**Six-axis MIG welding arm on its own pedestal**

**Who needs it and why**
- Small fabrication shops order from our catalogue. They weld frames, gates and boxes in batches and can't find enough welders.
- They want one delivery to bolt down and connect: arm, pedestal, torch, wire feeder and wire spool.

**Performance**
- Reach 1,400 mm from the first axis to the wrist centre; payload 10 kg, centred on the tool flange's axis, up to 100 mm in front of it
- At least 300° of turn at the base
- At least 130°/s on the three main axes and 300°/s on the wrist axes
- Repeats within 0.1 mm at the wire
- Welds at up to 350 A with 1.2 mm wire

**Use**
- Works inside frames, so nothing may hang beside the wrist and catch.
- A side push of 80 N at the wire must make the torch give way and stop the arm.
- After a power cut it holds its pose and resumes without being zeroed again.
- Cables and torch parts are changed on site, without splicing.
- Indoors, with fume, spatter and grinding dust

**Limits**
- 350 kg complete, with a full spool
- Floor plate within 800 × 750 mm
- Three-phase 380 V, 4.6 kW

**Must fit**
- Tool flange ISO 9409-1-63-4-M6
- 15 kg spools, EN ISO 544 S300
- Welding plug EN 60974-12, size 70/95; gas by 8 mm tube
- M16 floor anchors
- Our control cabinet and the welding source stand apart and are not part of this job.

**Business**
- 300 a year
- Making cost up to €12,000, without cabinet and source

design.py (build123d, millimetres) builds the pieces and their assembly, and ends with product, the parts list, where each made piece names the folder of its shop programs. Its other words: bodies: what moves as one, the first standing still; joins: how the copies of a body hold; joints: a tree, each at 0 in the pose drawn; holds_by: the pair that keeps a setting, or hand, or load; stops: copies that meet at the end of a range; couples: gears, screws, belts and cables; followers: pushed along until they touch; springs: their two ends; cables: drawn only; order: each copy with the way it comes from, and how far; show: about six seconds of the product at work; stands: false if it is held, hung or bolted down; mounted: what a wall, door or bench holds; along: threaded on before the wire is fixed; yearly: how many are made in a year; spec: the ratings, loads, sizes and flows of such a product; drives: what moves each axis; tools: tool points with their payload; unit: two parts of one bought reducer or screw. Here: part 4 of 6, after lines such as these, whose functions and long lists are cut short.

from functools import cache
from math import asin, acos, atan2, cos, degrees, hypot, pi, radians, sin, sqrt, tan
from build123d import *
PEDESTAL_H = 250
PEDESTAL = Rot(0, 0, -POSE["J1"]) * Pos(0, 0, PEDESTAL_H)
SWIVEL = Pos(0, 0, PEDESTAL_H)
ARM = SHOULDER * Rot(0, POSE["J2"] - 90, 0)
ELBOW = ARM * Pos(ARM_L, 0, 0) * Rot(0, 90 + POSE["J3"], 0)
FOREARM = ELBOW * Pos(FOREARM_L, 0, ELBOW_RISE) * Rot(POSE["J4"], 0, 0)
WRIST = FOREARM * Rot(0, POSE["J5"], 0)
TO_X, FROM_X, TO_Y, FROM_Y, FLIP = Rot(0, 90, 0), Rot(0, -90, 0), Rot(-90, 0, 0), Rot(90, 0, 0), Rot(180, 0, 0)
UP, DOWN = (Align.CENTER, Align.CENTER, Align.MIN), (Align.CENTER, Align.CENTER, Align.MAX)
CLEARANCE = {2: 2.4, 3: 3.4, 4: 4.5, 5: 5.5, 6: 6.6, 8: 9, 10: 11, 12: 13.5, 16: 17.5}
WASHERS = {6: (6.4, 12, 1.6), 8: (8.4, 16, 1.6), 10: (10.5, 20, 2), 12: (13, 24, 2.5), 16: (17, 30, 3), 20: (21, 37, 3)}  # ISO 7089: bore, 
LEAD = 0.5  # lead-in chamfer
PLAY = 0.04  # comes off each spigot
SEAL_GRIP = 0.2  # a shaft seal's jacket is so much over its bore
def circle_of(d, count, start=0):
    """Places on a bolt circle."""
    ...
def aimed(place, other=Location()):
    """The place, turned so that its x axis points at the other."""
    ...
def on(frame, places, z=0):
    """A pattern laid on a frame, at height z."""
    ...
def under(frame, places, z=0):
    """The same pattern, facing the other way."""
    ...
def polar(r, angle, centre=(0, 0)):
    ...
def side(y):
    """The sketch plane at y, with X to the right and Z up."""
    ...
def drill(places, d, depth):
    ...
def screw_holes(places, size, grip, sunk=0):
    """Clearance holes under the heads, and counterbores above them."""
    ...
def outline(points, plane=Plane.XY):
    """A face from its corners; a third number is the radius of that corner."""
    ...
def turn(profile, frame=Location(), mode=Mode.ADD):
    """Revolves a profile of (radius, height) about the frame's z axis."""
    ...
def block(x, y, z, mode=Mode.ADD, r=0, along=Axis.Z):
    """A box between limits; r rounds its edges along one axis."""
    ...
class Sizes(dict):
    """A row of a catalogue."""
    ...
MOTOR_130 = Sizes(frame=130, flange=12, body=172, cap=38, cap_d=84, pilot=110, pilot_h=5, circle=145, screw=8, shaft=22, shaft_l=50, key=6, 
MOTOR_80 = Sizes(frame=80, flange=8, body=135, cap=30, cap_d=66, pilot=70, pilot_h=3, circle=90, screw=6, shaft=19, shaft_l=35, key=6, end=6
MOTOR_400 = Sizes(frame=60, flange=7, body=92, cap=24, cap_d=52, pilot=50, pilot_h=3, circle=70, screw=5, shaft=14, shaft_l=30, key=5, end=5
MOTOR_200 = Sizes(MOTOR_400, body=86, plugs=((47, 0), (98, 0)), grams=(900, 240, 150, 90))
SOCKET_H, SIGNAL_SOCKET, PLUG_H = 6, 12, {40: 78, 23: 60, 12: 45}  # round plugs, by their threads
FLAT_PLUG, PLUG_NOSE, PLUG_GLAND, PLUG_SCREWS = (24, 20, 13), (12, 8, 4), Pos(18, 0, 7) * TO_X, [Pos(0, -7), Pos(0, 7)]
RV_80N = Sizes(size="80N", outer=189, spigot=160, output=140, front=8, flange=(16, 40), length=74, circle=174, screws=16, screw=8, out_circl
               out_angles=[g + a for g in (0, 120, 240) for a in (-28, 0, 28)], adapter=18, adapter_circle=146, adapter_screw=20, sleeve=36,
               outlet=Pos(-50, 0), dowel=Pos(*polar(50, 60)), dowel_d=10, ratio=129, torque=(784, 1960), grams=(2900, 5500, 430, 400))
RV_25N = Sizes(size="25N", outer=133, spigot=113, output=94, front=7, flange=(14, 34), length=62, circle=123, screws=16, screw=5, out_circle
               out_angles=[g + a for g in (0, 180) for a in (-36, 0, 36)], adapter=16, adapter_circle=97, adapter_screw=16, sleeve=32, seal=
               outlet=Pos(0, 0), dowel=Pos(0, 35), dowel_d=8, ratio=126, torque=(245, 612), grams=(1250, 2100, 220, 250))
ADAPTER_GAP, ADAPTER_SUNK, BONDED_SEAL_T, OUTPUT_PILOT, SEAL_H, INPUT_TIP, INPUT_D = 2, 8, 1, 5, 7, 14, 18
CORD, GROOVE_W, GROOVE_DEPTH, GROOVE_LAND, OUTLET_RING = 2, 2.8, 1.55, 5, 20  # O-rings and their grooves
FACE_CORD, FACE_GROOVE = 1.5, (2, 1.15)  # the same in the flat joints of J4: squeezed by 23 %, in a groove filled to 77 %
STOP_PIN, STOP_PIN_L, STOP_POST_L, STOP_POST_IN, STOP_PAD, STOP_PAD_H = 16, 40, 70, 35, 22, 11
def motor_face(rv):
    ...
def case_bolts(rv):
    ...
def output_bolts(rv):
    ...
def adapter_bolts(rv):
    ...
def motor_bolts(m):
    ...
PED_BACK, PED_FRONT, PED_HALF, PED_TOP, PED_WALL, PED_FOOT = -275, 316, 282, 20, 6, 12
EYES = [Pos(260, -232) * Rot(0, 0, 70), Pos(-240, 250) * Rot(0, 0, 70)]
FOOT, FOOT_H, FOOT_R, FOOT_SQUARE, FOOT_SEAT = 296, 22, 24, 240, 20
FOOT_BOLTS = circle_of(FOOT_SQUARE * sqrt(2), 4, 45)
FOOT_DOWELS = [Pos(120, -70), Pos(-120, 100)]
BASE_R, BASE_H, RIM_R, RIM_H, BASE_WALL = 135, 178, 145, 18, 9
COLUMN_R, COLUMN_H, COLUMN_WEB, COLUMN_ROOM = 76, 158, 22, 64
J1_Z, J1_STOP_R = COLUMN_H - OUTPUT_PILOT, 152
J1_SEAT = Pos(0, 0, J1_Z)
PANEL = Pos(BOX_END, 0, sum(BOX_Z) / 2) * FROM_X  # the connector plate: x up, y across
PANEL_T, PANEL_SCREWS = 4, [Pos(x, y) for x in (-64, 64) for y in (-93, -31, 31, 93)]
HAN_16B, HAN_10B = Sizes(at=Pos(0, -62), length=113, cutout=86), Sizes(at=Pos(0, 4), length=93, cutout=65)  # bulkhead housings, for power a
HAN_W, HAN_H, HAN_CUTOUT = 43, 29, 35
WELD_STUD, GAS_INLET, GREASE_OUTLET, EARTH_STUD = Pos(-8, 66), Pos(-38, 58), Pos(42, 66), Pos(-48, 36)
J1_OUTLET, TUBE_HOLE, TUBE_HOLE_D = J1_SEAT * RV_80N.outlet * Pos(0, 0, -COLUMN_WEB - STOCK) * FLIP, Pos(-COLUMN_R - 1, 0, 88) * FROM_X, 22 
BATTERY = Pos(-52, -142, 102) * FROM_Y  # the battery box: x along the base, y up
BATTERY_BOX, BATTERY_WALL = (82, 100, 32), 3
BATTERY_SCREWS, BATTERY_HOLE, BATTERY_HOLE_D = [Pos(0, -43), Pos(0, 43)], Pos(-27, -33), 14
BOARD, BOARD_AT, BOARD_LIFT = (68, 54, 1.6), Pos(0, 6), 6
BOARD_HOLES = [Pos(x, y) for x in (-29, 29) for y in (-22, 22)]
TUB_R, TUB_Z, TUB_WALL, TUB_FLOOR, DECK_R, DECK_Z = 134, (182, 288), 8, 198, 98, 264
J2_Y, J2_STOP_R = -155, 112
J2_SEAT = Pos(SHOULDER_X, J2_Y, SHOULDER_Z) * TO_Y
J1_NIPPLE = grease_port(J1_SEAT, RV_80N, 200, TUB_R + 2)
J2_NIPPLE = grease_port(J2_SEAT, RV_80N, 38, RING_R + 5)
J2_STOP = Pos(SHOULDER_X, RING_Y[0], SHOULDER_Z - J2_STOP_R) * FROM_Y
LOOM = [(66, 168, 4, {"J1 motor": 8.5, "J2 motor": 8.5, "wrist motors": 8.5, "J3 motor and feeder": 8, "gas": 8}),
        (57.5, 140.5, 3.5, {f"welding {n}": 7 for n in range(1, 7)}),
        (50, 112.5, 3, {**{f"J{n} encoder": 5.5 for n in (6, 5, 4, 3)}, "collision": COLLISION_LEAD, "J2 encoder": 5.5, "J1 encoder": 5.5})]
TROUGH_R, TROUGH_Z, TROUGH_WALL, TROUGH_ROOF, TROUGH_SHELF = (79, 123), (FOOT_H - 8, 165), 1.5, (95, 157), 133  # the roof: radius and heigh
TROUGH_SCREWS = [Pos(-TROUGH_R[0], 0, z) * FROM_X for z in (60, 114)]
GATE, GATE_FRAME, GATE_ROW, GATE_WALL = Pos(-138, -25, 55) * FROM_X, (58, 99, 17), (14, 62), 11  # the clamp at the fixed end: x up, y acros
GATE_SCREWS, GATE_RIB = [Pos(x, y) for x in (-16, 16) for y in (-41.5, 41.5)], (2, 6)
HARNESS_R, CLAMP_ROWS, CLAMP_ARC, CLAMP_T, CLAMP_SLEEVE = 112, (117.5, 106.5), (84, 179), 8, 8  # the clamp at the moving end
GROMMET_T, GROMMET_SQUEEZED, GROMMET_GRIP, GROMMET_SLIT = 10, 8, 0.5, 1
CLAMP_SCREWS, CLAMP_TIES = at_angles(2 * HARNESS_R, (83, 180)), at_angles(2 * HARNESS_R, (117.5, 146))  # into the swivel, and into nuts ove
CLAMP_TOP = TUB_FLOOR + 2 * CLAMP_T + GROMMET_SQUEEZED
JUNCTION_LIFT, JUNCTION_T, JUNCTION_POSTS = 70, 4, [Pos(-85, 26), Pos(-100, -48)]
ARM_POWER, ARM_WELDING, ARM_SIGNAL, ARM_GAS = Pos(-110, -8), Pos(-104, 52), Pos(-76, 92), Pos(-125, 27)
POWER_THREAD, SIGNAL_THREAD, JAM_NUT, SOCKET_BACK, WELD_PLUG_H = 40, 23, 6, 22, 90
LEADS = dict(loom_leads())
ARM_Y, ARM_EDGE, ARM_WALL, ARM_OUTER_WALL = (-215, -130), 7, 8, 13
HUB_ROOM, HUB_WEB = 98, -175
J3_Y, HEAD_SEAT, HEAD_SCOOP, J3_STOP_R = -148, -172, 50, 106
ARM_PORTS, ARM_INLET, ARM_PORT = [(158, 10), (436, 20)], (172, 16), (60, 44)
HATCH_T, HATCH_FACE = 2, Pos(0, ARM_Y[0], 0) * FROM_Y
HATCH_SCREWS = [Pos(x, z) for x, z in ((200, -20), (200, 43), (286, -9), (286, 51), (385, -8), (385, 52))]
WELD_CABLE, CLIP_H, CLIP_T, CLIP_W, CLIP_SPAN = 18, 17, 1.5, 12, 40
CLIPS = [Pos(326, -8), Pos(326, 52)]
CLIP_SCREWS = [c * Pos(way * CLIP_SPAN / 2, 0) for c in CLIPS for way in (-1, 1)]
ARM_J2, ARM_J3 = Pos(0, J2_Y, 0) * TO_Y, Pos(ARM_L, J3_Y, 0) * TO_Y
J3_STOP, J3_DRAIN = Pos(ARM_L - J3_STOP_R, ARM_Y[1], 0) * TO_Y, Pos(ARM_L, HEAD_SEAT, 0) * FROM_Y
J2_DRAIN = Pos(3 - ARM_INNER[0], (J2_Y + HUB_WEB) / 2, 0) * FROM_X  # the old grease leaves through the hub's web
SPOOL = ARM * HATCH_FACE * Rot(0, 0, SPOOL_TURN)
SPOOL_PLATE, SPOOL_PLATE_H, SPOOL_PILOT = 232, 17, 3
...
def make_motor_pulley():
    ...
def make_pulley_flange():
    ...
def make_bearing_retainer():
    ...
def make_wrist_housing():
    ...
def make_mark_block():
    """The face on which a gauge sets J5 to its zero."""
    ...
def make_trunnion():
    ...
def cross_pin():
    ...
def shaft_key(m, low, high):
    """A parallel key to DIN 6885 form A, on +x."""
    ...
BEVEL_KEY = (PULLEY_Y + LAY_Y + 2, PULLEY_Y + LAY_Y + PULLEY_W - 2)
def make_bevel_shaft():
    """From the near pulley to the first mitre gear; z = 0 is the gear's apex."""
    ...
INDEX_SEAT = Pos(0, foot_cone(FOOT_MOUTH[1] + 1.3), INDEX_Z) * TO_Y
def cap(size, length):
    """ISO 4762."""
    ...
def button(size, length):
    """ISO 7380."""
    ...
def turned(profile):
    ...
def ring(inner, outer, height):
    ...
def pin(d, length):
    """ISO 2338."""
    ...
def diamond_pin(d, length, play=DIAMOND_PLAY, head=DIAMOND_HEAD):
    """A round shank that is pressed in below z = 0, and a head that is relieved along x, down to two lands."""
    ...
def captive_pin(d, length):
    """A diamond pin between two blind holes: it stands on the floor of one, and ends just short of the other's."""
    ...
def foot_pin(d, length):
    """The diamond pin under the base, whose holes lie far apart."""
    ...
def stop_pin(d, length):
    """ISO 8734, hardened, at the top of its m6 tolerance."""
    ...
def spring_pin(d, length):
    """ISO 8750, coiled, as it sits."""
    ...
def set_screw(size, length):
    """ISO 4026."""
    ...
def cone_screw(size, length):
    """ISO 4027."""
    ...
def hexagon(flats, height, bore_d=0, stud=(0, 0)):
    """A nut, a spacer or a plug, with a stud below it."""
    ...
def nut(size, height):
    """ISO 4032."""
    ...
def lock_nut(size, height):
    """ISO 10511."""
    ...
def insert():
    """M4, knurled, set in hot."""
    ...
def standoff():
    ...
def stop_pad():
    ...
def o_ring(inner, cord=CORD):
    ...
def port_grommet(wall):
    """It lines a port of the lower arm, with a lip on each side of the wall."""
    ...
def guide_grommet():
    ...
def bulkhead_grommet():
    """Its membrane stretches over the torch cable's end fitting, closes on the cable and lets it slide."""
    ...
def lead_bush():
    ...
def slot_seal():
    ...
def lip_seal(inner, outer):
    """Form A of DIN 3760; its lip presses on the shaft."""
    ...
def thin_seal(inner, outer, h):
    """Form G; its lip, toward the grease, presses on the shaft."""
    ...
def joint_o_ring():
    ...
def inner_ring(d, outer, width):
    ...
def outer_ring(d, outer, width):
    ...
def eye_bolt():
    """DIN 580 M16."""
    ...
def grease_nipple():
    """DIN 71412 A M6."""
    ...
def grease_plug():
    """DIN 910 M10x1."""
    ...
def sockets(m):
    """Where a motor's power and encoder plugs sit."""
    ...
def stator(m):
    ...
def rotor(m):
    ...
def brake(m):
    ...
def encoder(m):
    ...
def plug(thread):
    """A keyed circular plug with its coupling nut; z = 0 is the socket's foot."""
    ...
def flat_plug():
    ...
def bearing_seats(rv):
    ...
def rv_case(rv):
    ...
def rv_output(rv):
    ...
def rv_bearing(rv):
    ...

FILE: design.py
@cache
def rv_input(rv):
    """The input gear, in its motor's frame."""
    m, tip = rv.motor, motor_face(rv) - INPUT_TIP
    with BuildPart() as p:
        turn([(m.shaft / 2, m.pilot_h + 0.5), (rv.sleeve / 2, m.pilot_h + 0.5), (rv.sleeve / 2, m.shaft_l + 8, 2), (INPUT_D / 2, m.shaft_l + 8), (INPUT_D / 2, tip, LEAD),
              (CLEARANCE[m.end] / 2, tip), (CLEARANCE[m.end] / 2, m.shaft_l - 0.3), (m.shaft / 2, m.shaft_l - 0.3)])
        keyway(m, m.pilot_h, m.shaft_l - 1)
    return p.part


def rollers(r, z, size):
    """The section of a crossed roller bearing."""
    return [(r - size, z), (r, z - size), (r + size, z), (r, z + size)]


@cache
def hollow_case(u):
    with BuildPart() as p:
        turn([(u.flange / 2 + 0.05, 0), ((u.case - PLAY) / 2, 0, LEAD), ((u.case - PLAY) / 2, u.case_h, LEAD), (u.output / 2 + 0.2, u.case_h), (u.output / 2 + 0.2, 2), (u.flange / 2 + 0.05, 2)])
        turn(rollers(u.output / 2, u.case_h / 2 + 1, 3), mode=Mode.SUBTRACT)
        if u is ROLL_UNIT:
            drill(under(Location(), u.case_bolts), u.screws[0], 14)
        else:
            screw_holes(on(Location(), u.case_bolts, u.case_h), u.screws[0], u.case_h)
    return p.part


@cache
def hollow_output(u):
    o = (u.output - PLAY) / 2
    with BuildPart() as p:
        turn([(u.tube / 2 + 0.5, 4), (u.flange / 2 + 4, 4), (u.flange / 2 + 4, 2.5), (o, 2.5), (o, u.height, LEAD), (u.bore / 2, u.height), (u.bore / 2, u.height - 3), (u.tube / 2 + 0.5, u.height - 3)])
        turn(rollers(u.output / 2, u.case_h / 2 + 1, 3.05), mode=Mode.SUBTRACT)
        drill(on(Location(), u.out_bolts, u.height), u.screws[1], 2 * u.screws[1] + 2)
    return p.part


def hollow_bearing(u):
    return turned(rollers(u.output / 2, u.case_h / 2 + 1, 3))


@cache
def hollow_input(u):
    back = u.back
    with BuildPart() as p:
        turn([(u.bore / 2, back - u.nose), ((u.pilot - PLAY) / 2, back - u.nose, LEAD), ((u.pilot - PLAY) / 2, back), (u.flange / 2, back), (u.flange / 2, 2.05), (u.flange / 2 + 3, 2.05), (u.flange / 2 + 3, 3.9), (u.tube / 2 + 0.4, 3.9), (u.tube / 2 + 0.4, u.height - 3.1), (u.bore / 2, u.height - 3.1)])
        drill(under(Location(), u.in_bolts, back), u.screws[2], 9)
    return p.part


BEND_BACK = FORE_HALF - BEND_Y


def bend_case():
    u = BEND_UNIT
    s, (low, high) = (u.spigot - PLAY) / 2, u.flange
    with BuildPart() as p:
        turn([(u.output / 2 + 0.2, 5), (s, 5, LEAD), (s, low), (u.case / 2, low), (u.case / 2, high, LEAD), (25, high), (25, BEND_BACK, LEAD), (7.05, BEND_BACK), (7.05, high - 2), (u.output / 2 + 0.2, high - 2)])
        turn(rollers(u.output / 2, 11, 3), mode=Mode.SUBTRACT)
        screw_holes(on(Location(), u.case_bolts, high), 4, high - low)
    return p.part


def bend_output():
    u = BEND_UNIT
    with BuildPart() as p:
        turn([(0, 0), ((u.output - PLAY) / 2, 0, LEAD), ((u.output - PLAY) / 2, u.flange[1] - 2.5), (18.5, u.flange[1] - 2.5), (18.5, 13), (0, 13)])
        turn(rollers(u.output / 2, 11, 3.05), mode=Mode.SUBTRACT)
        drill(under(Location(), u.out_bolts), 5, 10)
    return p.part


def bend_bearing():
    return turned(rollers(BEND_UNIT.output / 2, 11, 3))


def bend_input():
    seat, end, r = PULLEY_Y - BEND_Y, PULLEY_Y + PULLEY_W - BEND_Y - 0.3, MOTOR_200.shaft / 2
    with BuildPart() as p:
        turn([(0, 14), (18, 14), (18, BEND_UNIT.flange[1] - 2.1), (r, BEND_UNIT.flange[1] - 2.1), (r, BEND_BACK + 0.1), (r + 2, BEND_BACK + 0.1), (r + 2, seat), (r, seat), (r, end, LEAD), (0, end)])
        add(shaft_key(MOTOR_200, seat + 2, seat + PULLEY_W - 2))
        drill([Pos(0, 0, end)], 5, 12)
    return p.part


@cache
def mitre_gear():
    """Straight bevel teeth of 20 degrees, apex at the origin, the first tooth on +x."""
    g = MITRE
    pitch = g.module * g.teeth / 2
    cone, involute = pitch * sqrt(2), lambda a: tan(a) - a

    def flank(height):
        rho = cone + height
        half = (pi * g.module - 3 * BACKLASH) / (4 * cone) + involute(radians(20)) - involute(acos(min(cone * cos(radians(20)) / rho, 1)))
        return pitch * tan(pi / 4 + atan2(height, cone)), degrees(half * rho / (pitch + height / sqrt(2)))

    steps = [flank(h * g.module) for h in (-1.25, -0.6, 0, 0.5, 1)]
    section = [polar(r, 360 * k / g.teeth + way * a) for k in range(g.teeth) for way in (-1, 1) for r, a in steps[::-way]]
    toe, heel = (cone - g.face) * sqrt(2), cone * sqrt(2)
    with BuildPart() as p:
        loft([Face(Wire.make_polygon([(x * f, y * f, pitch * f) for x, y in section])) for f in (0.6, 1.15)], ruled=True)
        turn([(0, toe - 5.5), (5.5, toe - 5.5), (toe - 6, 6), (heel - 6, 6), (heel - 11.4, 11.4), (0, 11.4)], mode=Mode.INTERSECT)
        turn([(0, 11), (g.hub / 2, 11), (g.hub / 2, g.back - 1), (5.75, g.back - 1), (5.75, g.back), (0, g.back)])
        drill([Pos(0, 0, g.back)], g.bore, g.back)
        drill([cross_pin()], g.pin, g.hub)
    return p.part


def belt(span):
    """HTD 5M, from the pulley at the origin to the one at -span."""
    with BuildPart() as p:
        with BuildSketch():
            with Locations((-span / 2, 0)):
                SlotCenterToCenter(span, 2 * (PULLEY_R + BELT_T))
                SlotCenterToCenter(span, 2 * PULLEY_R, mode=Mode.SUBTRACT)
                with GridLocations(BELT_PITCH, 2 * PULLEY_R - 0.8, int(span / BELT_PITCH) - 5, 2):
                    Rectangle(2.6, 2.8)
        extrude(amount=BELT_W)
    return p.part


def panel_socket(han):
    """A bulkhead housing with its insert, and a locking lever at each end."""
    end, half, body = han.length / 2, HAN_W / 2, han.cutout / 2 + 3.5
    with BuildPart() as p:
        block((-end, end), (-half, half), (0, 4), r=5)
        block((-body, body), (-half, half), (4, HAN_H), r=5)
        block((4 - body, body - 4), (0.5 - HAN_CUTOUT / 2, HAN_CUTOUT / 2 - 0.5), (-16, 0), r=2)
        block((7 - body, body - 7), (-14, 14), (HAN_H - 10, HAN_H), Mode.SUBTRACT)
        with Locations((0, 0, HAN_H - 10)), GridLocations(9, 12, han.cutout // 10, 2):
            Cylinder(1.25, 8, align=UP)
        for way in (-1, 1):
            block((way * end, way * (end + 5)), (-half, half), (12, 24))
            for y in (-half - 3.5, half):
                block((way * (body - 20), way * (end + 5)), (y, y + 3.5), (10, 26), r=4, along=Axis.Y)
        screw_holes(on(han.at.inverse(), socket_screws(han), 4), 4, 4)
    return p.part


def weld_stud():
    """A bayonet pin of 13 mm that lies 6 mm down in its insulating shroud."""
    return turned([(0, -24), (5, -24), (5, -PANEL_T - 6), (10, -PANEL_T - 6), (10, 0), (20, 0), (20, 34, 2), (15, 34), (15, 6), (6.5, 6), (6.5, 28, 1), (0, 28)])


def gas_inlet():
    """A bulkhead union for 8 mm tube."""
    return turned([(3, -20), (7, -20, 1), (7, 0), (10, 0), (10, 6, 1), (7, 6), (7, 16, 1), (3, 16)])


def grease_outlet():
    """The same union under a screw cap."""
    return turned([(3, -20), (7, -20, 1), (7, 0), (10, 0), (10, 6, 1), (8.5, 6), (8.5, 20, 1), (0, 20), (0, 16), (3, 16)])


def gate_ribs(mode):
    with Locations(*[(0, way * GATE_ROW[1] / 2, GATE_FRAME[2] / 2) for way in (-1, 1)]):
        Box(len(LOOM) * GATE_ROW[0], 2 * GATE_RIB[0], GATE_RIB[1], mode=mode)


def gate_frame():
    """A U and its screwed bar, which presses the inserts on to the leads; they ride on a rib in each leg."""
    (x, y, h), (row, width) = GATE_FRAME, GATE_ROW
    with BuildPart() as p:
        block((-x / 2, x / 2), (-y / 2, y / 2), (0, h), r=5)
        Box(len(LOOM) * row, width, h, align=UP, mode=Mode.SUBTRACT)
        gate_ribs(Mode.ADD)
        screw_holes(on(Location(), GATE_SCREWS, h), 5, h)
    return p.part


def gate_insert(layer):
    """Slit, so that the leads of a layer are pushed into it sideways."""
    h, (row, width) = GATE_FRAME[2], GATE_ROW
    with BuildPart() as p:
        with BuildSketch():
            with Locations(((layer - 1) * row, 0)):
                Rectangle(row, width)
            for lead in (lead for lead in LEADS.values() if lead.layer == layer):
                with Locations(lead.gate):
                    Circle((lead.d - GROMMET_GRIP) / 2, mode=Mode.SUBTRACT)
                    Rectangle(row, 0.3, align=(Align.MIN, Align.CENTER), mode=Mode.SUBTRACT)
        extrude(amount=h)
        gate_ribs(Mode.SUBTRACT)
    return p.part


def junction_post():
    with BuildPart() as p:
        add(hexagon(13, JUNCTION_LIFT, 0, (8, 14)))
        drill([Pos(0, 0, JUNCTION_LIFT)], 8, 16)
    return p.part


def jam_socket(thread):
    """A round socket that comes through the plate from below, with its leads on; z = 0 is its collar's face."""
    r, top = thread / 2, JUNCTION_T + JAM_NUT + SOCKET_H
    return turned([(0, -SOCKET_BACK), (r, -SOCKET_BACK, 1), (r, -4), (r + 4, -4), (r + 4, 0), (r, 0), (r, top, LEAD), (0, top)])


def weld_socket():
    """The socket for a pin of 13 mm, in its insulating collar."""
    return turned([(0, -24), (5, -24), (5, -JUNCTION_T - 6), (10, -JUNCTION_T - 6), (10, 0), (18, 0), (18, 20, 2), (6.5, 20), (6.5, -2), (0, -2)])


def weld_plug():
    return turned([(0, 0), (6.5, 0, LEAD), (6.5, 20), (16, 20), (16, WELD_PLUG_H - 24), (11.5, WELD_PLUG_H, 1), (0, WELD_PLUG_H)])


def tube_fitting():
    with BuildPart() as p:
        add(Pos(0, 0, 1) * hexagon(14, 17, 0, (10, 8)))
        drill([Pos(0, 0, 18)], 6, 25)
    return p.part


def sleeve_clamp():
    """It grips the sleeve's end and the leads in it; its screws lie under the sleeve."""
    w, l, h = SLEEVE_CLAMP
    with BuildPart() as p:
        block((-w / 2, w / 2), (-l / 2, l / 2), (0, h))
        fillet(p.edges().filter_by(Axis.X).group_by(Axis.Z)[-1], 12)
        drill([Pos(w / 2, 0, SLEEVE_AXIS) * TO_X], HARNESS_SLEEVE, w)
        screw_holes(on(Location(), SLEEVE_SCREWS, 3), 4, 3, h - 3)
    return p.part


def wire_spool():
    r, hub = SPOOL_D / 2, SPOOL_BORE / 2
    with BuildPart() as p:
        turn([(hub, 0), (r, 0), (r, 5), (r - 14, 5), (r - 14, SPOOL_W - 5), (r, SPOOL_W - 5), (r, SPOOL_W), (hub, SPOOL_W)])
        drill([SPOOL_PIN * FLIP], 10, 12)
    return p.part


FEEDER_FOOT = SHELF_Z[1] + FEEDER_PAD_T
FEEDER_AXIS, FEEDER_MOTOR_BOLTS = Pos(FEEDER_MOTOR[0], 0, FEEDER_MOTOR[1]) * FROM_Y, circle_of(90, 4, 45)
OUTLET_SEAT, KNOB_SEATS = Pos(50, 0, WIRE_Z) * TO_X, [Pos(x, 0, WIRE_Z + 40) for x in FEEDER_KNOBS]


def feeder_frame():
    """Foot, plate, gearbox, pressure arms and idlers of the four-roll feeder."""
    with BuildPart() as p:
        block((FEEDER_PAD[0] + 4, FEEDER_PAD[1] - 4), (-22, FEEDER_PAD[3]), (FEEDER_FOOT, FEEDER_FOOT + 7), r=5)
        extrude(outline([(-92, FEEDER_FOOT), (-8, FEEDER_FOOT), (50, 126, 6), (50, 176, 6), (18, 204, 8), (-92, 204, 8), (-118, 176, 6), (-118, 126, 6)], side(-10)), 12)
        turn([(0, 22), (FEEDER_BOX_R - 4, 22), (FEEDER_BOX_R, -FEEDER_MOTOR_Y[1] - 8), (FEEDER_MOTOR_R, -FEEDER_MOTOR_Y[1] - 4), (FEEDER_MOTOR_R, -FEEDER_MOTOR_Y[1]), (0, -FEEDER_MOTOR_Y[1])], FEEDER_AXIS)
        for x, knob in zip(FEED_ROLLS, FEEDER_KNOBS):
            turn([(0, -10), (ROLL_R, -10), (ROLL_R, 9, 1), (0, 9)], Pos(x, 0, WIRE_Z + ROLL_R + 0.6) * TO_Y)
            block((x, knob + (8 if knob > x else -8)), (-10, 8), (WIRE_Z + 24, WIRE_Z + 40))
            drill([Pos(x, -10, WIRE_Z - ROLL_R - 0.6) * TO_Y], 10.1, 10)
        block((-118, -96), (-10, 10), (WIRE_Z - 10, WIRE_Z + 10))
        block((24, 50), (-10, 12), (WIRE_Z - 14, WIRE_Z + 14))
        drill([OUTLET_SEAT], 2, 170)
        drill([OUTLET_SEAT], 12, 12)
        drill(KNOB_SEATS, 6, 8)
        drill(on(FEEDER_AXIS, FEEDER_MOTOR_BOLTS, -FEEDER_MOTOR_Y[1]), 4, 12)
        screw_holes(on(Location(), FEEDER_SCREWS, FEEDER_FOOT + 7), 5, 7)
    return p.part


def feeder_motor_rim():
    r, (out, back) = FEEDER_MOTOR_R, FEEDER_MOTOR_Y
    with BuildPart() as p:
        turn([(0, -back), (r, -back), (r, -out - 14), (r - 2, -out - 14), (r - 2, -out - 11), (r, -out - 11), (r, -out - 7, 1), (0, -out - 7)])
        screw_holes(on(Location(), FEEDER_MOTOR_BOLTS, -out), 4, back - out)
    return p.part


def feeder_motor():
    r, out = FEEDER_MOTOR_R - 5, -FEEDER_MOTOR_Y[0]
    with BuildPart() as p:
        turn([(0, out - 7), (r, out - 7), (r - 1, out - 2), (r - 8, out - 1), (24, out - 1), (22, out + 2), (0, out + 2)])
        screw_holes(on(Location(), FEEDER_MOTOR_BOLTS, out - 3), 4, 4, 4)
    return p.part


def feed_roll():
    return turned([(0, -19), (5, -19), (5, -9.5), (ROLL_R, -9.5, 1), (ROLL_R, -0.8), (ROLL_R - 0.5, 0), (ROLL_R, 0.8), (ROLL_R, 9, 1), (8, 9), (8, 13, 1), (0, 13)])


def feeder_knob():
    return turned([(0, -7), (3, -7), (3, 0), (5, 0), (5, 6), (9, 6), (10.5, 46, 3), (0, 46)])


def feeder_outlet():
    """The brass block that joins wire, gas and current to the torch cable."""
    with BuildPart() as p:
        turn([(1, -10), (6, -10), (6, 0), (13, 0), (13, 34, 1), (10, 34), (10, 44, 1), (1, 44)])
        with Locations(Pos(-10, 0, 20) * FROM_X):
            Cylinder(5, 24, align=UP)
            add(Pos(0, 0, 10) * hexagon(16, 8))
    return p.part


@cache
def shock_switch():
    """A plain barrel, set for height by its screw; z = 0 is its nose."""
    r, floor = PLUNGER_D / 2 + 0.03, -PLUNGER_L - 0.5
    return turned([(0, -SWITCH_L), (SWITCH_D / 2, -SWITCH_L, 0.3), (SWITCH_D / 2, 0, 0.3), (r, 0), (r, floor), (0, floor)])


def slip_ring_rotor():
    inner, outer, h = SLIP_RING
    with BuildPart() as p:
        with BuildSketch(Plane.XY.offset(SLIP_RING_SUNK)):
            SlotCenterToCenter(2 * SLIP_RING_SCREWS[0].position.length, 8, rotation=90)
        extrude(amount=SLIP_RING_EAR)
        Cylinder(outer / 2, h, align=UP)
        drill([Pos(0, 0, h)], inner + 0.1, h)
        screw_holes(on(Location(), SLIP_RING_SCREWS, SLIP_RING_SUNK + SLIP_RING_EAR), 3, SLIP_RING_EAR)
    return p.part


def nozzle_bush():
    """It keeps the nozzle dead: glass-mica between two brass threads."""
    r, seat = DIFFUSER_D / 2, BUSH_D / 2
    return turned([(r, 0), (NOZZLE_D / 2, 0, LEAD), (NOZZLE_D / 2, BUSH_COLLAR), (seat - 0.8, BUSH_COLLAR), (seat - 0.8, BUSH_COLLAR + 2), (seat, BUSH_COLLAR + 2), (seat, BUSH_L, 0.8), (r, BUSH_L)])


def earth_lug():
    """DIN 46234 6-2.5."""
    with BuildPart() as p:
        add(ring(6.5, 11, 0.8))
        block((-2.5, 2.5), (-16, -4), (0, 0.8))
        with Locations(Pos(0, -11, 2.8) * FROM_Y):
            Cylinder(2.8, 6, align=UP)
    return p.part


def contact_tip():
    return turned([(0.7, -TIP_THREAD), (3, -TIP_THREAD, LEAD), (3, 0), (4, 0), (4, TIP_L - 8), (2.5, TIP_L), (0.7, TIP_L)])


def power_pin():
    """The rotary end fitting of the torch cable; the gas flows round the wire's liner."""
    body = POWER_PIN_L[0]
    return turned([(3, -14), (6, -14, LEAD), (6, 0), (11, 0), (11, body, 1), (7.03, body), (7.03, 4), (3, 4)])


def power_swivel():
    """The half of that fitting that stays with the cable while J4 and J6 turn the torch."""
    body, end = POWER_PIN_L
    return turned([(3, 4.05), (7, 4.05), (7, body + 0.1), (10, body + 0.1), (10, end, 1), (3, end)])


# ================================================================ where things sit
def reducer_frames(rv, case, output, socket):
    """A cycloidal joint: its seat as the case and as the output see it, the adapter, and the motor with its sockets turned aside."""
    return Sizes(rv=rv, case=case, output=output, adapter=case * Pos(0, 0, rv.length + ADAPTER_GAP), motor=case * Pos(0, 0, motor_face(rv)) * FLIP * Rot(0, 0, socket))


J1 = reducer_frames(RV_80N, SWIVEL * J1_SEAT, PEDESTAL * J1_SEAT, 180)
J2 = reducer_frames(RV_80N, SWIVEL * J2_SEAT, ARM * ARM_J2, 90)
J3 = reducer_frames(RV_25N, ELBOW * J3_SEAT, ARM * ARM_J3, 90)
J4_MOTOR = ROLL * ROLL_MOTOR * Pos(0, 0, BOSS_X[1]) * Rot(0, 0, 180)
J4_ROTOR = ROLL * ROLL_MOTOR * Pos(0, 0, BOSS_X[1]) * Rot(0, 0, ROLL_PINION_TURN)
J4_PINION = J4_ROTOR * Pos(0, 0, ROLL_GEAR_Z - BOSS_X[1])
J4_UNIT, J4_OUTPUT = ROLL * Pos(0, 0, ROLL_UNIT_Z), FORE_ROLL * Pos(0, 0, ROLL_UNIT_Z)
J5_MOTOR, J6_MOTOR = FOREARM * BEND_MOTOR, FOREARM * TWIST_MOTOR
J5_UNIT, J5_OUTPUT = FOREARM * FAR * Pos(0, 0, BEND_Y), WRIST * FAR * Pos(0, 0, BEND_Y)
J6_UNIT, J6_OUTPUT = TWIST * Pos(0, 0, TWIST_UNIT_Z), TOOL * Pos(0, 0, TWIST_UNIT_Z)
J6_INPUT = J6_UNIT * Rot(0, 0, TWIST_GEAR_TURN)
PULLEYS = [m * Pos(0, 0, MOTOR_PULLEY_Z) for m in (J5_MOTOR, J6_MOTOR)] + [f * Pos(0, 0, PULLEY_Y) for f in (FOREARM * FAR, WRIST * NEAR)]
BELTS = [FOREARM * flank * Rot(0, 0, way * degrees(asin(WRIST_MOTOR_Z / span))) * Pos(0, 0, PULLEY_Y + PULLEY_FLANGE_T + 1) for flank, way, span in ((FAR, 1, BEND_SPAN), (NEAR, -1, TWIST_SPAN))]
MOTORS = [(MOTOR_130, J1.motor), (MOTOR_130, J2.motor), (MOTOR_80, J3.motor), (MOTOR_400, J4_MOTOR), (MOTOR_200, J5_MOTOR), (MOTOR_200, J6_MOTOR)]
POWER_PLUGS, SIGNAL_PLUGS = ([frame * sockets(m)[k] * Rot(0, 0, 180 * (frame is J6_MOTOR)) for m, frame in MOTORS] for k in (0, 1))
PLATE, BOX, COVER = PEDESTAL * PANEL * Pos(0, 0, PANEL_T), PEDESTAL * BATTERY, ARM * HATCH_FACE
SEAM, FLOOR = SPOOL * Pos(0, 0, CASE_SEAM), SPOOL * Pos(0, 0, SPOOL_PLATE_H)
DRAG_SPRING = FLOOR * Pos(0, 0, SPOOL_HUB_SEAT + WASHERS[20][2])
J1_STOP = PEDESTAL * Pos(-J1_STOP_R, 0, BASE_H)
LOOM_GATE, JUNCTION = PEDESTAL * GATE, SWIVEL * Pos(0, 0, DECK_Z + JUNCTION_LIFT)
JUNCTION_TOP = JUNCTION * Pos(0, 0, JUNCTION_T)
ARM_PLUGS = on(JUNCTION_TOP, [ARM_POWER, ARM_SIGNAL], JAM_NUT)
STOP_PADS = [J1_STOP * Pos(0, 0, k * STOP_PAD_H) for k in range(3)] + [SWIVEL * J2_STOP, ARM * J3_STOP]
NIPPLES = [SWIVEL * J1_NIPPLE, SWIVEL * J2_NIPPLE, ELBOW * J3_NIPPLE, ROLL * Pos(0, 0, BOSS_X[1]) * GEAR_NIPPLE]
DRAINS = [ARM * J2_DRAIN, ROLL * Pos(0, 0, BOSS_X[1]) * GEAR_DRAIN]
ROLLS = [ELBOW * Pos(x, 0, WIRE_Z - ROLL_R - 0.6) * TO_Y for x in FEED_ROLLS]
HOLDER, TORCH_END = TOOL * Pos(0, 0, HOLDER_Z), TOOL * NOZZLE
MOUNT, MOUTH, POWER_PIN, SLIP = TOOL * Pos(0, 0, MOUNT_Z), TOOL * Pos(0, 0, MOUTH_Z), HOLDER * Pos(0, 0, -HOLDER_BOSS[1]) * FLIP, Pos(0, 0, SLIP_RING_Z)
SWITCH_NOSES = on(MOUNT, SWITCHES, COLLAR_H - 0.5)
J2_WEB, J3_WEB = J2_Y - HUB_WEB, J3_Y - HEAD_SEAT
PORTS = [ARM * Pos(ARM_INLET[0], ARM_Y[1], ARM_INLET[1]) * TO_Y, COVER * Pos(*ARM_PORTS[1])]
EYE, TRUNNION, PIPE = FLOOR * Pos(*GUIDE_EYE) * FLIP, WRIST * NEAR * Pos(0, 0, WRIST_HALF), ROLL * Pos(0, 0, BOSS_X[1])
EARTH, LID_SEAT = PEDESTAL * PANEL * EARTH_STUD * FLIP, SEAM * Pos(0, 0, CASE_H - LID_DIMPLE_H)
WET_SCREW, CORD_SEAT = ROLL * Pos(0, 0, ROLL_RING_Z + 6) * ROLL_UNIT.case_bolts[0] * FLIP, Pos(0, 0, -FACE_GROOVE[1] / 2)
BULKHEAD_PORT_AT = FOREARM * BULKHEAD_PORT


def bonded_seals(j):
    return under(j.adapter, adapter_bolts(j.rv), ADAPTER_SUNK)


def o_rings(j):
    """The one on the adapter, and the one on the reducer's spigot."""
    rv = j.rv
    return [place * o_ring(rv.spigot - 3) for place in (j.adapter * Pos(0, 0, rv.adapter - GROOVE_LAND - GROOVE_W / 2), j.case * Pos(0, 0, rv.flange[1] + GROOVE_LAND + GROOVE_W / 2))]


def joint_screws(name, j, link, output_link, lengths, web):
    rv, m = j.rv, j.rv.motor
    return {f"{name} adapter screw": (link, cap, 6, rv.adapter_screw, [place * Pos(0, 0, BONDED_SEAL_T) for place in bonded_seals(j)]),
            f"{name} case screw": (link, cap, rv.screw, lengths[0], under(j.case, case_bolts(rv), rv.flange[0])),
            f"{name} dowel": (output_link, captive_pin, rv.dowel_d, 23.5, [j.output * aimed(rv.dowel)]),
            f"{name} output screw": (output_link, cap, rv.out_screw, 40, under(j.output, output_bolts(rv), -web)),
            f"{name} motor screw": (link, cap, m.screw, lengths[1], under(j.motor, motor_bolts(m), -m.flange)),
            f"{name} gear screw": (f"{name} rotor", cap, m.end, 45, [j.motor * Pos(0, 0, motor_face(rv) - INPUT_TIP)])}

# Cap screws are of class 12.9. Screws in the moving links go in with medium threadlocker, except the lid's and those in plastics.
# name: body, kind, size, length, places
FASTENERS = {
    "Foot dowel": ("base", pin, 10, 24, on(PEDESTAL, FOOT_DOWELS[:1], -13)),
    "Foot diamond pin": ("base", foot_pin, 10, 20, [PEDESTAL * aimed(*FOOT_DOWELS[::-1])]),
    "Foot bolt": ("base", cap, 16, 40, on(PEDESTAL, FOOT_BOLTS, FOOT_SEAT + WASHERS[16][2])),
    "Connector plate screw": ("base", button, 5, 12, on(PLATE, PANEL_SCREWS)),
    "Socket screw": ("base", cap, 4, 8, on(PLATE, SOCKET_SCREWS, 4)),
    "Earth stud": ("base", cap, 6, 12, [PLATE * EARTH_STUD]),
    "Earth nut": ("base", nut, 6, 5.2, [EARTH * Pos(0, 0, 1.5)]),
    "Board screw": ("base", cap, 3, 6, on(BOX * BOARD_AT, BOARD_HOLES, BOARD_LIFT + BOARD[2])),
    "Battery cover screw": ("base", cap, 4, 35, on(BOX, BATTERY_SCREWS, BATTERY_BOX[2] - 4)),
    **joint_screws("J1", J1, "swivel", "base", (40, 20), COLUMN_WEB),
    **joint_screws("J2", J2, "swivel", "lower arm", (40, 20), J2_WEB + WASHERS[12][2]),
    **joint_screws("J3", J3, "elbow", "lower arm", (30, 16), J3_WEB + WASHERS[10][2]),
    "Trough screw": ("base", button, 4, 12, on(PEDESTAL, TROUGH_SCREWS)),
    "Loom frame screw": ("base", cap, 5, 25, on(LOOM_GATE, GATE_SCREWS, GATE_FRAME[2])),
    "Clamp screw": ("swivel", cap, 5, 30, on(SWIVEL, CLAMP_SCREWS + CLAMP_TIES, CLAMP_TOP)),
    "Clamp nut": ("swivel", nut, 5, 4.7, under(SWIVEL, CLAMP_TIES, TUB_FLOOR)),
    "Junction screw": ("swivel", cap, 8, 16, on(JUNCTION_TOP, JUNCTION_POSTS)),
    "J2 stop pin": ("swivel", stop_pin, STOP_PIN, STOP_PIN_L, [SWIVEL * J2_STOP * Pos(0, 0, STOP_PAD_H - STOP_PIN_L)]),
    "J3 stop pin": ("lower arm", stop_pin, STOP_PIN, STOP_PIN_L, [ARM * J3_STOP * Pos(0, 0, STOP_PAD_H - STOP_PIN_L)]),
    "Harness cover screw": ("lower arm", button, 4, 8, on(COVER, HATCH_SCREWS, HATCH_T)),
    "Clip screw": ("lower arm", button, 4, 10, on(COVER, CLIP_SCREWS, HATCH_T + CLIP_T)),
    "Spindle screw": ("lower arm", cap, 6, 20, under(SPOOL, SPINDLE_BOLTS, 6)),
    "Spool plate screw": ("lower arm", cap, 6, 20, on(SPOOL, SPOOL_PLATE_BOLTS, 9)),
    "Spool case screw": ("lower arm", button, 5, 12, on(FLOOR, CASE_SCREWS, CASE_WALL)),
    "Guide screw": ("lower arm", button, 4, 12, on(FLOOR, GUIDE_SCREWS, CASE_WALL)),
    "Guide nut": ("lower arm", lock_nut, 4, 5, under(FLOOR, GUIDE_SCREWS, -GUIDE_T)),
    "Conduit set screw": ("lower arm", set_screw, 4, 6, [SEAM * OUTLET * CONDUIT_SCREW]),
    "Lid screw": ("lower arm", button, 8, 16, [LID_SEAT * Pos(0, 0, WASHERS[8][2])]),
    "Ear screw": ("lower arm", cap, 4, 10, on(SEAM, EAR_SCREWS, CASE_WALL)),
    "Drag nut": ("lower arm", lock_nut, SPINDLE_THREAD, 19.6, [DRAG_SPRING * Pos(0, 0, DRAG_L + WASHERS[SPINDLE_THREAD][2])]),
    "Spool pin": ("spool", cap, 5, 6, [FLOOR * Pos(0, 0, SPOOL_SEAT) * SPOOL_PIN]),
    "Sleeve clamp screw": ("elbow", button, 4, 12, on(ELBOW * SLEEVE_PAD, SLEEVE_SCREWS, 3)),
    "Feeder pad screw": ("elbow", cap, 5, 16, on(ELBOW, PAD_SCREWS, SHELF_Z[1] + 5)),
    "Feeder screw": ("elbow", cap, 5, 20, on(ELBOW, FEEDER_SCREWS, FEEDER_FOOT + 7)),
    "Feeder motor screw": ("elbow", cap, 4, 35, on(ELBOW * FEEDER_AXIS, FEEDER_MOTOR_BOLTS, -FEEDER_MOTOR_Y[0] - 3)),
    "Gear case dowel": ("elbow", pin, 8, 20, on(ROLL, BOSS_DOWELS[:1], BOSS_X[1] - 11)),
    "Gear case diamond pin": ("elbow", captive_pin, 8, 21.5, on(ROLL, [aimed(*BOSS_DOWELS[::-1])], BOSS_X[1])),
    "Gear case screw": ("elbow", cap, 6, 30, on(ROLL, BOSS_BOLTS, ROLL_RING_Z - 12)),
    "Guide pipe screw": ("elbow", cap, 4, 12, under(PIPE, PIPE_SCREWS, -2 * GUIDE_FLANGE_T)),
    "J4 motor screw": ("elbow", cap, 5, 16, under(J4_MOTOR, motor_bolts(MOTOR_400), -MOTOR_400.flange)),
    "Pinion set screw": ("J4 rotor", set_screw, 4, 6, [J4_PINION * PINION_SCREW * Pos(0, 0, -1)]),
    "Roll ring screw": ("elbow", cap, 6, 40, under(ROLL, ROLL_RING_BOLTS, BOSS_X[1])),
    "Roll ring dowel": ("elbow", pin, 6, 16, on(ROLL, [ROLL_RING_DOWEL], ROLL_RING_Z - 9)),
    "J4 case screw": ("elbow", cap, 5, 16, [WET_SCREW * Pos(0, 0, BONDED_SEAL_T), *under(ROLL, ROLL_UNIT.case_bolts[1:], ROLL_RING_Z + 6)]),
    "Zero plate screw": ("elbow", button, 3, 8, on(ROLL, zero_screws(ZERO_PLATE[2], ZERO_PLATE_Z - 4), ROLL_RING_Z)),
    "J4 gear screw": ("J4 input", cap, 4, 12, under(ROLL, ROLL_UNIT.in_bolts, ROLL_GEAR_Z + 4.5)),
    "J4 output screw": ("forearm", cap, 6, 16, on(FORE_ROLL, ROLL_UNIT.out_bolts, HUB_Z + HUB_H - 7)),
    "Hub screw": ("forearm", cap, 5, 30, under(FORE_ROLL, HUB_BOLTS, HUB_Z)),
    "J5 motor screw": ("forearm", cap, 5, 12, under(J5_MOTOR, motor_bolts(MOTOR_200), -MOTOR_200.flange)),
    "J6 motor screw": ("forearm", cap, 5, 12, under(J6_MOTOR, motor_bolts(MOTOR_200), -MOTOR_200.flange)),
    "Plug screw": (None, cap, 2, 12, [p for pair in zip(POWER_PLUGS[3:], SIGNAL_PLUGS[3:]) for place in pair for p in on(place, PLUG_SCREWS, 8)]),
    "Motor plate screw": ("forearm", cap, 5, 12, [p for m in (J5_MOTOR, J6_MOTOR) for p in on(m, PLATE_SCREWS, MOTOR_PLATE[3])]),
    "Pulley screw": (None, button, 5, 12, [p * Pos(0, 0, PULLEY_W + PULLEY_FLANGE_T) for p in PULLEYS]),
    "Pulley set screw": (None, set_screw, 4, 6, [p * Pos(0, 0, MOTOR_200.shaft / 2 + 6 - PULLEY_HUB[0] / 2) for place in PULLEYS[:2] for p in on(place, PULLEY_SET_SCREWS)]),
    "J5 case screw": ("forearm", cap, 4, 20, on(J5_UNIT, BEND_UNIT.case_bolts, BEND_UNIT.flange[1])),
    "Retainer screw": ("forearm", cap, 4, 12, on(FOREARM * NEAR, RETAINER_BOLTS, POCKET_Y + RETAINER_T)),
    "Cover screw": ("forearm", button, 4, 12, [p for flank, s in ((NEAR, COVER_SCREWS), (FAR, far_side(COVER_SCREWS))) for p in on(FOREARM * flank, s, FORE_HALF + COVER_LIP)]),
    "J5 output screw": ("wrist", cap, 5, 20, under(WRIST * FAR, BEND_UNIT.out_bolts, WRIST_SLOT[1])),
    "Trunnion screw": ("wrist", cap, 4, 30, on(WRIST * NEAR, TRUNNION_BOLTS, FORE_HALF - 7)),
    "Spacer set screw": ("wrist", cone_screw, 5, 10, [WRIST * LAY_SCREW * Pos(0, 0, 9.4 + (LAY_BEARING[1] - PLAY) / 2 - WRIST_R)]),
    "Liner set screw": ("wrist", set_screw, 5, 10, [WRIST * LINER_SCREW * Pos(0, 0, 10 + LINER_MOUTH / 2 - WRIST_R)]),
    "Mark block screw": ("wrist", cap, 4, 12, [WRIST * MARK_AT * Pos(0, 0, MARK_BLOCK[2] - 4.5)]),
    "Wrist ring dowel": ("wrist", pin, 4, 16, on(TWIST, WRIST_RING_DOWELS[:1], WRIST_L - 7)),
    "Wrist ring diamond pin": ("wrist", diamond_pin, 4, 16, on(TWIST, [aimed(*WRIST_RING_DOWELS[::-1])], WRIST_L)),
    "Wrist ring screw": ("wrist", cap, 5, 16, on(TWIST, WRIST_RING_BOLTS, TWIST_UNIT_Z - 5.5)),
    "Wrist grease screw": ("wrist", button, 5, 6, [TWIST * Pos(0, 0, WRIST_L) * WRIST_GREASE, *on(WRIST, [*MITRE_GREASE, SPUR_OUTLET])]),
    "J6 case screw": ("wrist", cap, 4, 20, on(J6_UNIT, TWIST_UNIT.case_bolts, TWIST_UNIT.case_h)),
    "Bevel shaft pin": ("bevel shaft", spring_pin, MITRE.pin, MITRE.hub, [WRIST * BEVEL * cross_pin() * Pos(0, 0, -MITRE.hub)]),
    "Pinion shaft pin": ("pinion shaft", spring_pin, MITRE.pin, MITRE.hub, [WRIST * LAY * cross_pin() * Pos(0, 0, -MITRE.hub)]),
    "J6 gear screw": ("J6 input", cap, 3, 16, under(J6_INPUT, TWIST_UNIT.in_bolts, TWIST_GEAR_Z - TWIST_UNIT_Z)),
    "J6 output screw": ("tool", cap, 4, 20, on(TOOL, TWIST_UNIT.out_bolts, TOOL_Z + 12)),
    "Tool dowel": ("tool", pin, 6, 14, on(TOOL, [TOOL_DOWEL], INSULATOR_Z - 7.5)),
    "Insulator screw": ("tool", button, 6, 16, on(TOOL, TOOL_BOLTS, INSULATOR_Z + INSULATOR_WEB + WASHERS[6][2])),
    "Slip ring screw": ("tool", cap, 3, 8, on(MOUNT, SLIP_RING_SCREWS, SLIP_RING_EAR)),
    "Mount dowel": ("tool", pin, 4, 12, on(MOUNT, MOUNT_DOWELS, -5)),
    "Mount screw": ("tool", cap, 5, 20, on(MOUNT, MOUNT_BOLTS, MOUNT_SEAT)),
    "Switch set screw": ("tool", set_screw, 4, 12, [MOUNT * place * Pos(0, 0, SWITCHES[0].position.length + SWITCH_D / 2 + 12 - MOUNT_D / 2) for place in SWITCH_SCREWS]),
    "Shell dowel": ("tool", pin, 4, 14, on(MOUNT, [SHELL_DOWEL], MOUNT_H - 7)),
    "Shell screw": ("tool", cap, 4, 40, on(TOOL, SHELL_SCREWS, SHELL_Z + SHELL_SEAT)),
    "Holder key": ("tool", pin, 4, 14, [TOOL * Pos(0, 0, SHELL_Z) * HOLDER_KEY * Pos(0, 0, (SEAT_RING[0] - SHELL_D) / 2 - 2)]),
    "Index pin": ("torch", pin, *INDEX_PIN, [MOUTH * INDEX_SEAT * Pos(0, 0, -3.8)]),
}


def fasteners(name):
    _, kind, size, length, places = FASTENERS[name]
    return [place * kind(size, length) for place in places]


if __name__ == "__main__":
    side_plate, comb, adapter, clip, gasket = make_pedestal_side(), make_harness_clamp(), make_large_adapter(), make_cable_clip(), make_cover_gasket()
    motor_plate, motor_pulley, pulley, pulley_flange = make_motor_plate(), make_motor_pulley(), make_pulley(), make_pulley_flange()
    assembly = Compound(children=[
        # pedestal and base
        PEDESTAL * make_pedestal_top(),  # Pedestal top-1
        PEDESTAL * make_pedestal_front(),  # Pedestal front-1
        *[PEDESTAL * Pos(0, y, 0) * FROM_Y * side_plate for y in (PED_WALL - PED_HALF, PED_HALF)],  # Pedestal side
        PEDESTAL * Pos(PED_BACK, 0, 0) * Plane.YZ.location * make_pedestal_back(),  # Pedestal back-1
        PEDESTAL * Pos(0, 0, -PEDESTAL_H) * make_pedestal_foot(),  # Pedestal foot-1
        *[PEDESTAL * place * eye_bolt() for place in EYES],  # Lifting eye
        PEDESTAL * make_base(),  # Base-1
        PEDESTAL * Pos(0, 0, TROUGH_Z[0]) * make_trough_floor(),  # Trough floor-1
        PEDESTAL * make_trough_sleeve(),  # Trough sleeve-1
        PEDESTAL * make_trough_wall(),  # Trough wall-1
        PEDESTAL * Pos(0, 0, TROUGH_SHELF - TROUGH_WALL) * make_trough_shelf(),  # Trough shelf-1
        PEDESTAL * Pos(0, 0, TROUGH_ROOF[1]) * make_trough_roof(),  # Trough roof-1
        LOOM_GATE * gate_frame(),  # Loom frame-1
        LOOM_GATE * gate_insert(0),  # Motor lead insert-1
        LOOM_GATE * gate_insert(1),  # Welding lead insert-1
        LOOM_GATE * gate_insert(2),  # Encoder lead insert-1
        *[place * ring(*WASHERS[16]) for place in on(PEDESTAL, FOOT_BOLTS, FOOT_SEAT)],  # Foot washer
        J1_STOP * make_j1_stop_post(),  # J1 stop post-1
        *[place * stop_pad() for place in STOP_PADS],  # Stop pad
        PEDESTAL * PANEL * make_connector_plate(),  # Connector plate-1
        PLATE * HAN_16B.at * panel_socket(HAN_16B),  # Power socket-1
        PLATE * HAN_10B.at * panel_socket(HAN_10B),  # Signal socket-1
        PLATE * WELD_STUD * weld_stud(),  # Welding terminal-1
        *[place * FLIP * hexagon(27, 6, 20) for place in (PEDESTAL * PANEL * WELD_STUD, JUNCTION * ARM_WELDING)],  # Terminal nut
        *[place * gas_inlet() for place in (PLATE * GAS_INLET, JUNCTION_TOP * ARM_GAS)],  # Gas inlet
        *[place * FLIP * hexagon(17, 4, 14) for place in (PEDESTAL * PANEL * GAS_INLET, JUNCTION * ARM_GAS)],  # Gas inlet nut
        PLATE * GREASE_OUTLET * grease_outlet(),  # Grease outlet-1
        PEDESTAL * PANEL * GREASE_OUTLET * FLIP * hexagon(17, 4, 14),  # Grease outlet nut-1
        PEDESTAL * J1_OUTLET * tube_fitting(),  # Tube fitting-1
        EARTH * ring(6.4, 11, 0.7),  # Earth lock washer-1
        EARTH * Pos(0, 0, 0.7) * Rot(0, 0, 180) * earth_lug(),  # Earth lug-1
        *[place * standoff() for place in on(BOX * BOARD_AT, BOARD_HOLES)],  # Standoff
        BOX * BOARD_AT * Pos(0, 0, BOARD_LIFT) * make_battery_board(),  # Battery board-1
        BOX * BATTERY_HOLE * lead_bush(),  # Lead bush-1
        BOX * make_battery_cover(),  # Battery cover-1
        # swivel, with J1 and J2
        SWIVEL * make_swivel(),  # Swivel-1
        *[place * grease_nipple() for place in NIPPLES],  # Grease nipple
        *[place * Pos(0, 0, -1) * set_screw(10, 8) for place in DRAINS],  # Drain plug
        *[place * ring(6.7, 10, BONDED_SEAL_T) for j in (J1, J2, J3) for place in bonded_seals(j)],  # Bonded seal
        SWIVEL * Pos(0, 0, TUB_FLOOR + CLAMP_T + (GROMMET_SQUEEZED - GROMMET_T) / 2) * make_harness_grommet(),  # Harness grommet-1
        *[place * ring(5.3, CLAMP_SLEEVE, GROMMET_SQUEEZED) for place in on(SWIVEL, CLAMP_SCREWS + CLAMP_TIES, TUB_FLOOR + CLAMP_T)],  # Clamp sleeve
        *[SWIVEL * Pos(0, 0, z) * comb for z in (TUB_FLOOR, CLAMP_TOP - CLAMP_T)],  # Harness clamp
        *[place * junction_post() for place in on(SWIVEL, JUNCTION_POSTS, DECK_Z)],  # Junction post
        JUNCTION * make_junction_plate(),  # Junction plate-1
        JUNCTION * ARM_POWER * jam_socket(POWER_THREAD),  # Arm power socket-1
        JUNCTION_TOP * ARM_POWER * hexagon(46, JAM_NUT, POWER_THREAD),  # Arm power nut-1
        ARM_PLUGS[0] * plug(POWER_THREAD),  # Arm power plug-1
        JUNCTION * ARM_SIGNAL * jam_socket(SIGNAL_THREAD),  # Arm signal socket-1
        JUNCTION_TOP * ARM_SIGNAL * hexagon(27, JAM_NUT, SIGNAL_THREAD),  # Arm signal nut-1
        ARM_PLUGS[1] * plug(SIGNAL_THREAD),  # Arm signal plug-1
        JUNCTION_TOP * ARM_WELDING * weld_socket(),  # Welding socket-1
        JUNCTION_TOP * ARM_WELDING * weld_plug(),  # Welding plug-1
        *[j.adapter * adapter for j in (J1, J2)],  # Large adapter
        *[j.adapter * Pos(0, 0, 3) * lip_seal(RV_80N.sleeve, RV_80N.seal + SEAL_GRIP) for j in (J1, J2)],  # Large input seal
        *[cord for j in (J1, J2) for cord in o_rings(j)],  # Large O-ring
        *[j.case * rv_case(RV_80N) for j in (J1, J2)],  # Large reducer case
        *[j.output * rv_output(RV_80N) for j in (J1, J2)],  # Large reducer output
        *[j.case * Pos(0, 0, z) * rv_bearing(RV_80N) for j in (J1, J2) for z in bearing_seats(RV_80N)],  # Large main bearing
        *[j.case * Pos(0, 0, RV_80N.front) * lip_seal(RV_80N.output, RV_80N.output + 14) for j in (J1, J2)],  # Large output seal
        *[j.motor * rv_input(RV_80N) for j in (J1, J2)],  # Large input gear
        *[j.motor * stator(MOTOR_130) for j in (J1, J2)],  # Large stator
        *[j.motor * rotor(MOTOR_130) for j in (J1, J2)],  # Large rotor
        *[j.motor * brake(MOTOR_130) for j in (J1, J2)],  # Large brake
        *[j.motor * encoder(MOTOR_130) for j in (J1, J2)],  # Large encoder
        *[place * plug(MOTOR_130.socket) for place in POWER_PLUGS[:2]],  # Large power plug
        POWER_PLUGS[2] * plug(MOTOR_80.socket),  # Elbow power plug-1
        *[place * plug(SIGNAL_SOCKET) for place in SIGNAL_PLUGS[:3]],  # Encoder plug
        *[place * flat_plug() for place in POWER_PLUGS[3:]],  # Small power plug
        *[place * flat_plug() for place in SIGNAL_PLUGS[3:]],  # Small encoder plug
        *[j.output * j.rv.outlet * Pos(0, 0, GROOVE_DEPTH / 2) * o_ring(OUTLET_RING) for j in (J1, J2, J3)],  # Outlet O-ring
        # lower arm and wire spool
        ARM * make_lower_arm(),  # Lower arm-1
        *[place * ring(*WASHERS[12]) for place in under(J2.output, output_bolts(RV_80N), -J2_WEB)],  # J2 washer
        *[place * ring(*WASHERS[10]) for place in under(J3.output, output_bolts(RV_25N), -J3_WEB)],  # J3 washer
        ARM * J3_DRAIN * grease_plug(),  # Grease plug-1
        PORTS[0] * port_grommet(ARM_WALL),  # Inner grommet-1
        PORTS[1] * port_grommet(ARM_OUTER_WALL),  # Outer grommet-1
        COVER * make_harness_cover(),  # Harness cover-1

        *[place * clip for place in on(COVER, CLIPS, HATCH_T)],  # Cable clip
        SPOOL * make_spool_plate(),  # Spool plate-1
        FLOOR * make_spindle(),  # Spindle-1
        SEAM * make_spool_case(),  # Spool case-1
        FLOOR * Pos(0, 0, -GUIDE_T) * make_cable_guide(),  # Cable guide-1
        EYE * guide_grommet(),  # Guide grommet-1
        SPOOL * Pos(0, 0, SPOOL_Z) * wire_spool(),  # Wire spool-1
        FLOOR * make_spool_hub(),  # Spool hub-1
        FLOOR * Pos(0, 0, SPOOL_HUB_SEAT) * ring(*WASHERS[20]),  # Thrust washer-1
        DRAG_SPRING * make_drag_spring(),  # Drag spring-1
        DRAG_SPRING * Pos(0, 0, DRAG_L) * ring(*WASHERS[SPINDLE_THREAD]),  # Spring washer-1
        FLOOR * Pos(0, 0, SPINDLE_FACE) * make_drag_washer(),  # Drag washer-1
        FLOOR * Pos(0, 0, RETAINER_Z) * make_spool_retainer(),  # Spool retainer-1
        SEAM * OUTLET * make_wire_outlet(),  # Wire outlet-1
        SEAM * OUTLET * Pos(0, 0, -CASE_WALL) * FLIP * hexagon(17, 4, OUTLET_NECK),  # Outlet nut-1
        *[place * insert() for place in on(SEAM, EAR_SCREWS)],  # Ear insert
        SEAM * make_spool_lid(),  # Spool lid-1
        LID_SEAT * ring(*WASHERS[8]),  # Lid washer-1
        # elbow, with J3 and the feeder
        ELBOW * make_elbow(),  # Elbow-1
        J3.adapter * make_small_adapter(),  # Small adapter-1
        J3.adapter * Pos(0, 0, 3) * lip_seal(RV_25N.sleeve, RV_25N.seal + SEAL_GRIP),  # Small input seal-1
        *o_rings(J3),  # Small O-ring
        J3.case * rv_case(RV_25N),  # Small reducer case-1
        J3.output * rv_output(RV_25N),  # Small reducer output-1
        *[J3.case * Pos(0, 0, z) * rv_bearing(RV_25N) for z in bearing_seats(RV_25N)],  # Small main bearing
        J3.case * Pos(0, 0, RV_25N.front) * lip_seal(RV_25N.output, RV_25N.output + 14),  # Small output seal-1
        J3.motor * rv_input(RV_25N),  # Small input gear-1
        J3.motor * stator(MOTOR_80),  # Elbow stator-1
        J3.motor * rotor(MOTOR_80),  # Elbow rotor-1
        J3.motor * brake(MOTOR_80),  # Elbow brake-1
        J3.motor * encoder(MOTOR_80),  # Elbow encoder-1
        ELBOW * SLEEVE_PAD * sleeve_clamp(),  # Sleeve clamp-1
        ELBOW * Pos(0, 0, SHELF_Z[1]) * make_feeder_pad(),  # Feeder pad-1
        ELBOW * feeder_frame(),  # Feeder frame-1
        ELBOW * FEEDER_AXIS * feeder_motor_rim(),  # Feeder motor rim-1
        ELBOW * FEEDER_AXIS * feeder_motor(),  # Feeder motor-1
        *[place * feed_roll() for place in ROLLS],  # Feed roll
        *[ELBOW * place * feeder_knob() for place in KNOB_SEATS],  # Feeder knob
        ELBOW * OUTLET_SEAT * feeder_outlet(),  # Feeder outlet-1
        # J4
        ROLL * Pos(0, 0, BOSS_X[1]) * make_gear_case(),  # Gear case-1
        PIPE * Pos(0, 0, GEAR_CASE_H - GEAR_ROOM_H - GEAR_SEAL[2]) * thin_seal(*GEAR_SEAL),  # Gear seal-1
        J4_MOTOR * FLIP * CORD_SEAT * o_ring(MOTOR_CORD, FACE_CORD),  # Motor O-ring-1
        ROLL * Pos(0, 0, ROLL_RING_Z) * CORD_SEAT * joint_o_ring(),  # Gear case O-ring-1
        J4_UNIT * CORD_SEAT * o_ring(UNIT_CORD, FACE_CORD),  # Roll unit O-ring-1
        WET_SCREW * ring(5.7, 9, BONDED_SEAL_T),  # Screw seal-1
        J4_MOTOR * stator(MOTOR_400),  # Roll stator-1
        J4_ROTOR * rotor(MOTOR_400),  # Roll rotor-1
        J4_MOTOR * brake(MOTOR_400),  # Roll brake-1
        J4_MOTOR * encoder(MOTOR_400),  # Roll encoder-1
        J4_PINION * make_roll_pinion(),  # Roll pinion-1
        ROLL * Pos(0, 0, ROLL_GEAR_Z) * make_roll_gear(),  # Roll gear-1
        PIPE * make_guide_pipe(),  # Guide pipe-1
        PIPE * Pos(0, 0, -GUIDE_FLANGE_T) * make_cable_divider(),  # Cable divider-1
        ROLL * Pos(0, 0, ROLL_RING_Z) * make_roll_ring(),  # Roll ring-1
        ROLL * Pos(0, 0, ROLL_RING_Z + ZERO_PLATE_Z) * make_zero_plate(),  # Zero plate-1
        ROLL * Pos(0, 0, ROLL_RING_Z + ROLL_RING_H - SEAL_H) * lip_seal(ROLL_SEAL[0], ROLL_SEAL[1] + SEAL_GRIP),  # Roll seal-1
        J4_UNIT * hollow_case(ROLL_UNIT),  # Roll reducer case-1
        J4_UNIT * hollow_bearing(ROLL_UNIT),  # Roll bearing-1
        J4_UNIT * hollow_input(ROLL_UNIT),  # Roll wave generator-1
        J4_OUTPUT * hollow_output(ROLL_UNIT),  # Roll reducer output-1
        FORE_ROLL * Pos(0, 0, HUB_Z) * make_roll_hub(),  # Roll hub-1
        # forearm, with J5 and both belts
        FOREARM * make_forearm(),  # Forearm-1
        BULKHEAD_PORT_AT * bulkhead_grommet(),  # Bulkhead grommet-1
        *[place * motor_plate for place in (J5_MOTOR, J6_MOTOR)],  # Motor plate
        *[place * stator(MOTOR_200) for place in (J5_MOTOR, J6_MOTOR)],  # Wrist stator
        *[place * rotor(MOTOR_200) for place in (J5_MOTOR, J6_MOTOR)],  # Wrist rotor
        *[place * brake(MOTOR_200) for place in (J5_MOTOR, J6_MOTOR)],  # Wrist brake
        *[place * encoder(MOTOR_200) for place in (J5_MOTOR, J6_MOTOR)],  # Wrist encoder
        *[place * motor_pulley for place in PULLEYS[:2]],  # Motor pulley
        *[place * pulley for place in PULLEYS[2:]],  # Pulley
        *[place * Pos(0, 0, PULLEY_W) * pulley_flange for place in PULLEYS],  # Pulley flange
        BELTS[0] * belt(BEND_SPAN),  # Bend belt-1
        BELTS[1] * belt(TWIST_SPAN),  # Twist belt-1
        J5_UNIT * bend_case(),  # Bend reducer case-1
        J5_UNIT * bend_bearing(),  # Bend bearing-1
        J5_UNIT * bend_input(),  # Bend wave generator-1
        J5_OUTPUT * bend_output(),  # Bend reducer output-1
        FOREARM * NEAR * Pos(0, 0, FORK_BEARING_Y) * outer_ring(*FORK_BEARING),  # Fork bearing outer ring-1
        WRIST * NEAR * Pos(0, 0, FORK_BEARING_Y) * inner_ring(*FORK_BEARING),  # Fork bearing inner ring-1
        FOREARM * NEAR * Pos(0, 0, POCKET_Y) * make_bearing_retainer(),  # Bearing retainer-1
        *[FOREARM * Pos(0, y, 0) * gasket for y in (GASKET_SEAT - FORE_HALF, FORE_HALF - GASKET_SEAT + GASKET_T)],  # Cover gasket
        FOREARM * Pos(0, -FORE_HALF, 0) * make_near_cover(),  # Near cover-1
        FOREARM * Pos(0, FORE_HALF, 0) * make_far_cover(),  # Far cover-1
        # wrist, with J6
        WRIST * make_wrist_housing(),  # Wrist housing-1
        WRIST * MARK_AT * make_mark_block(),  # Mark block-1
        TRUNNION * make_trunnion(),  # Trunnion-1
        TRUNNION * slot_seal(),  # Slot seal-1
        WRIST * BEVEL * make_bevel_shaft(),  # Bevel shaft-1
        WRIST * BEVEL * shaft_key(MOTOR_200, *BEVEL_KEY),  # Pulley key-1
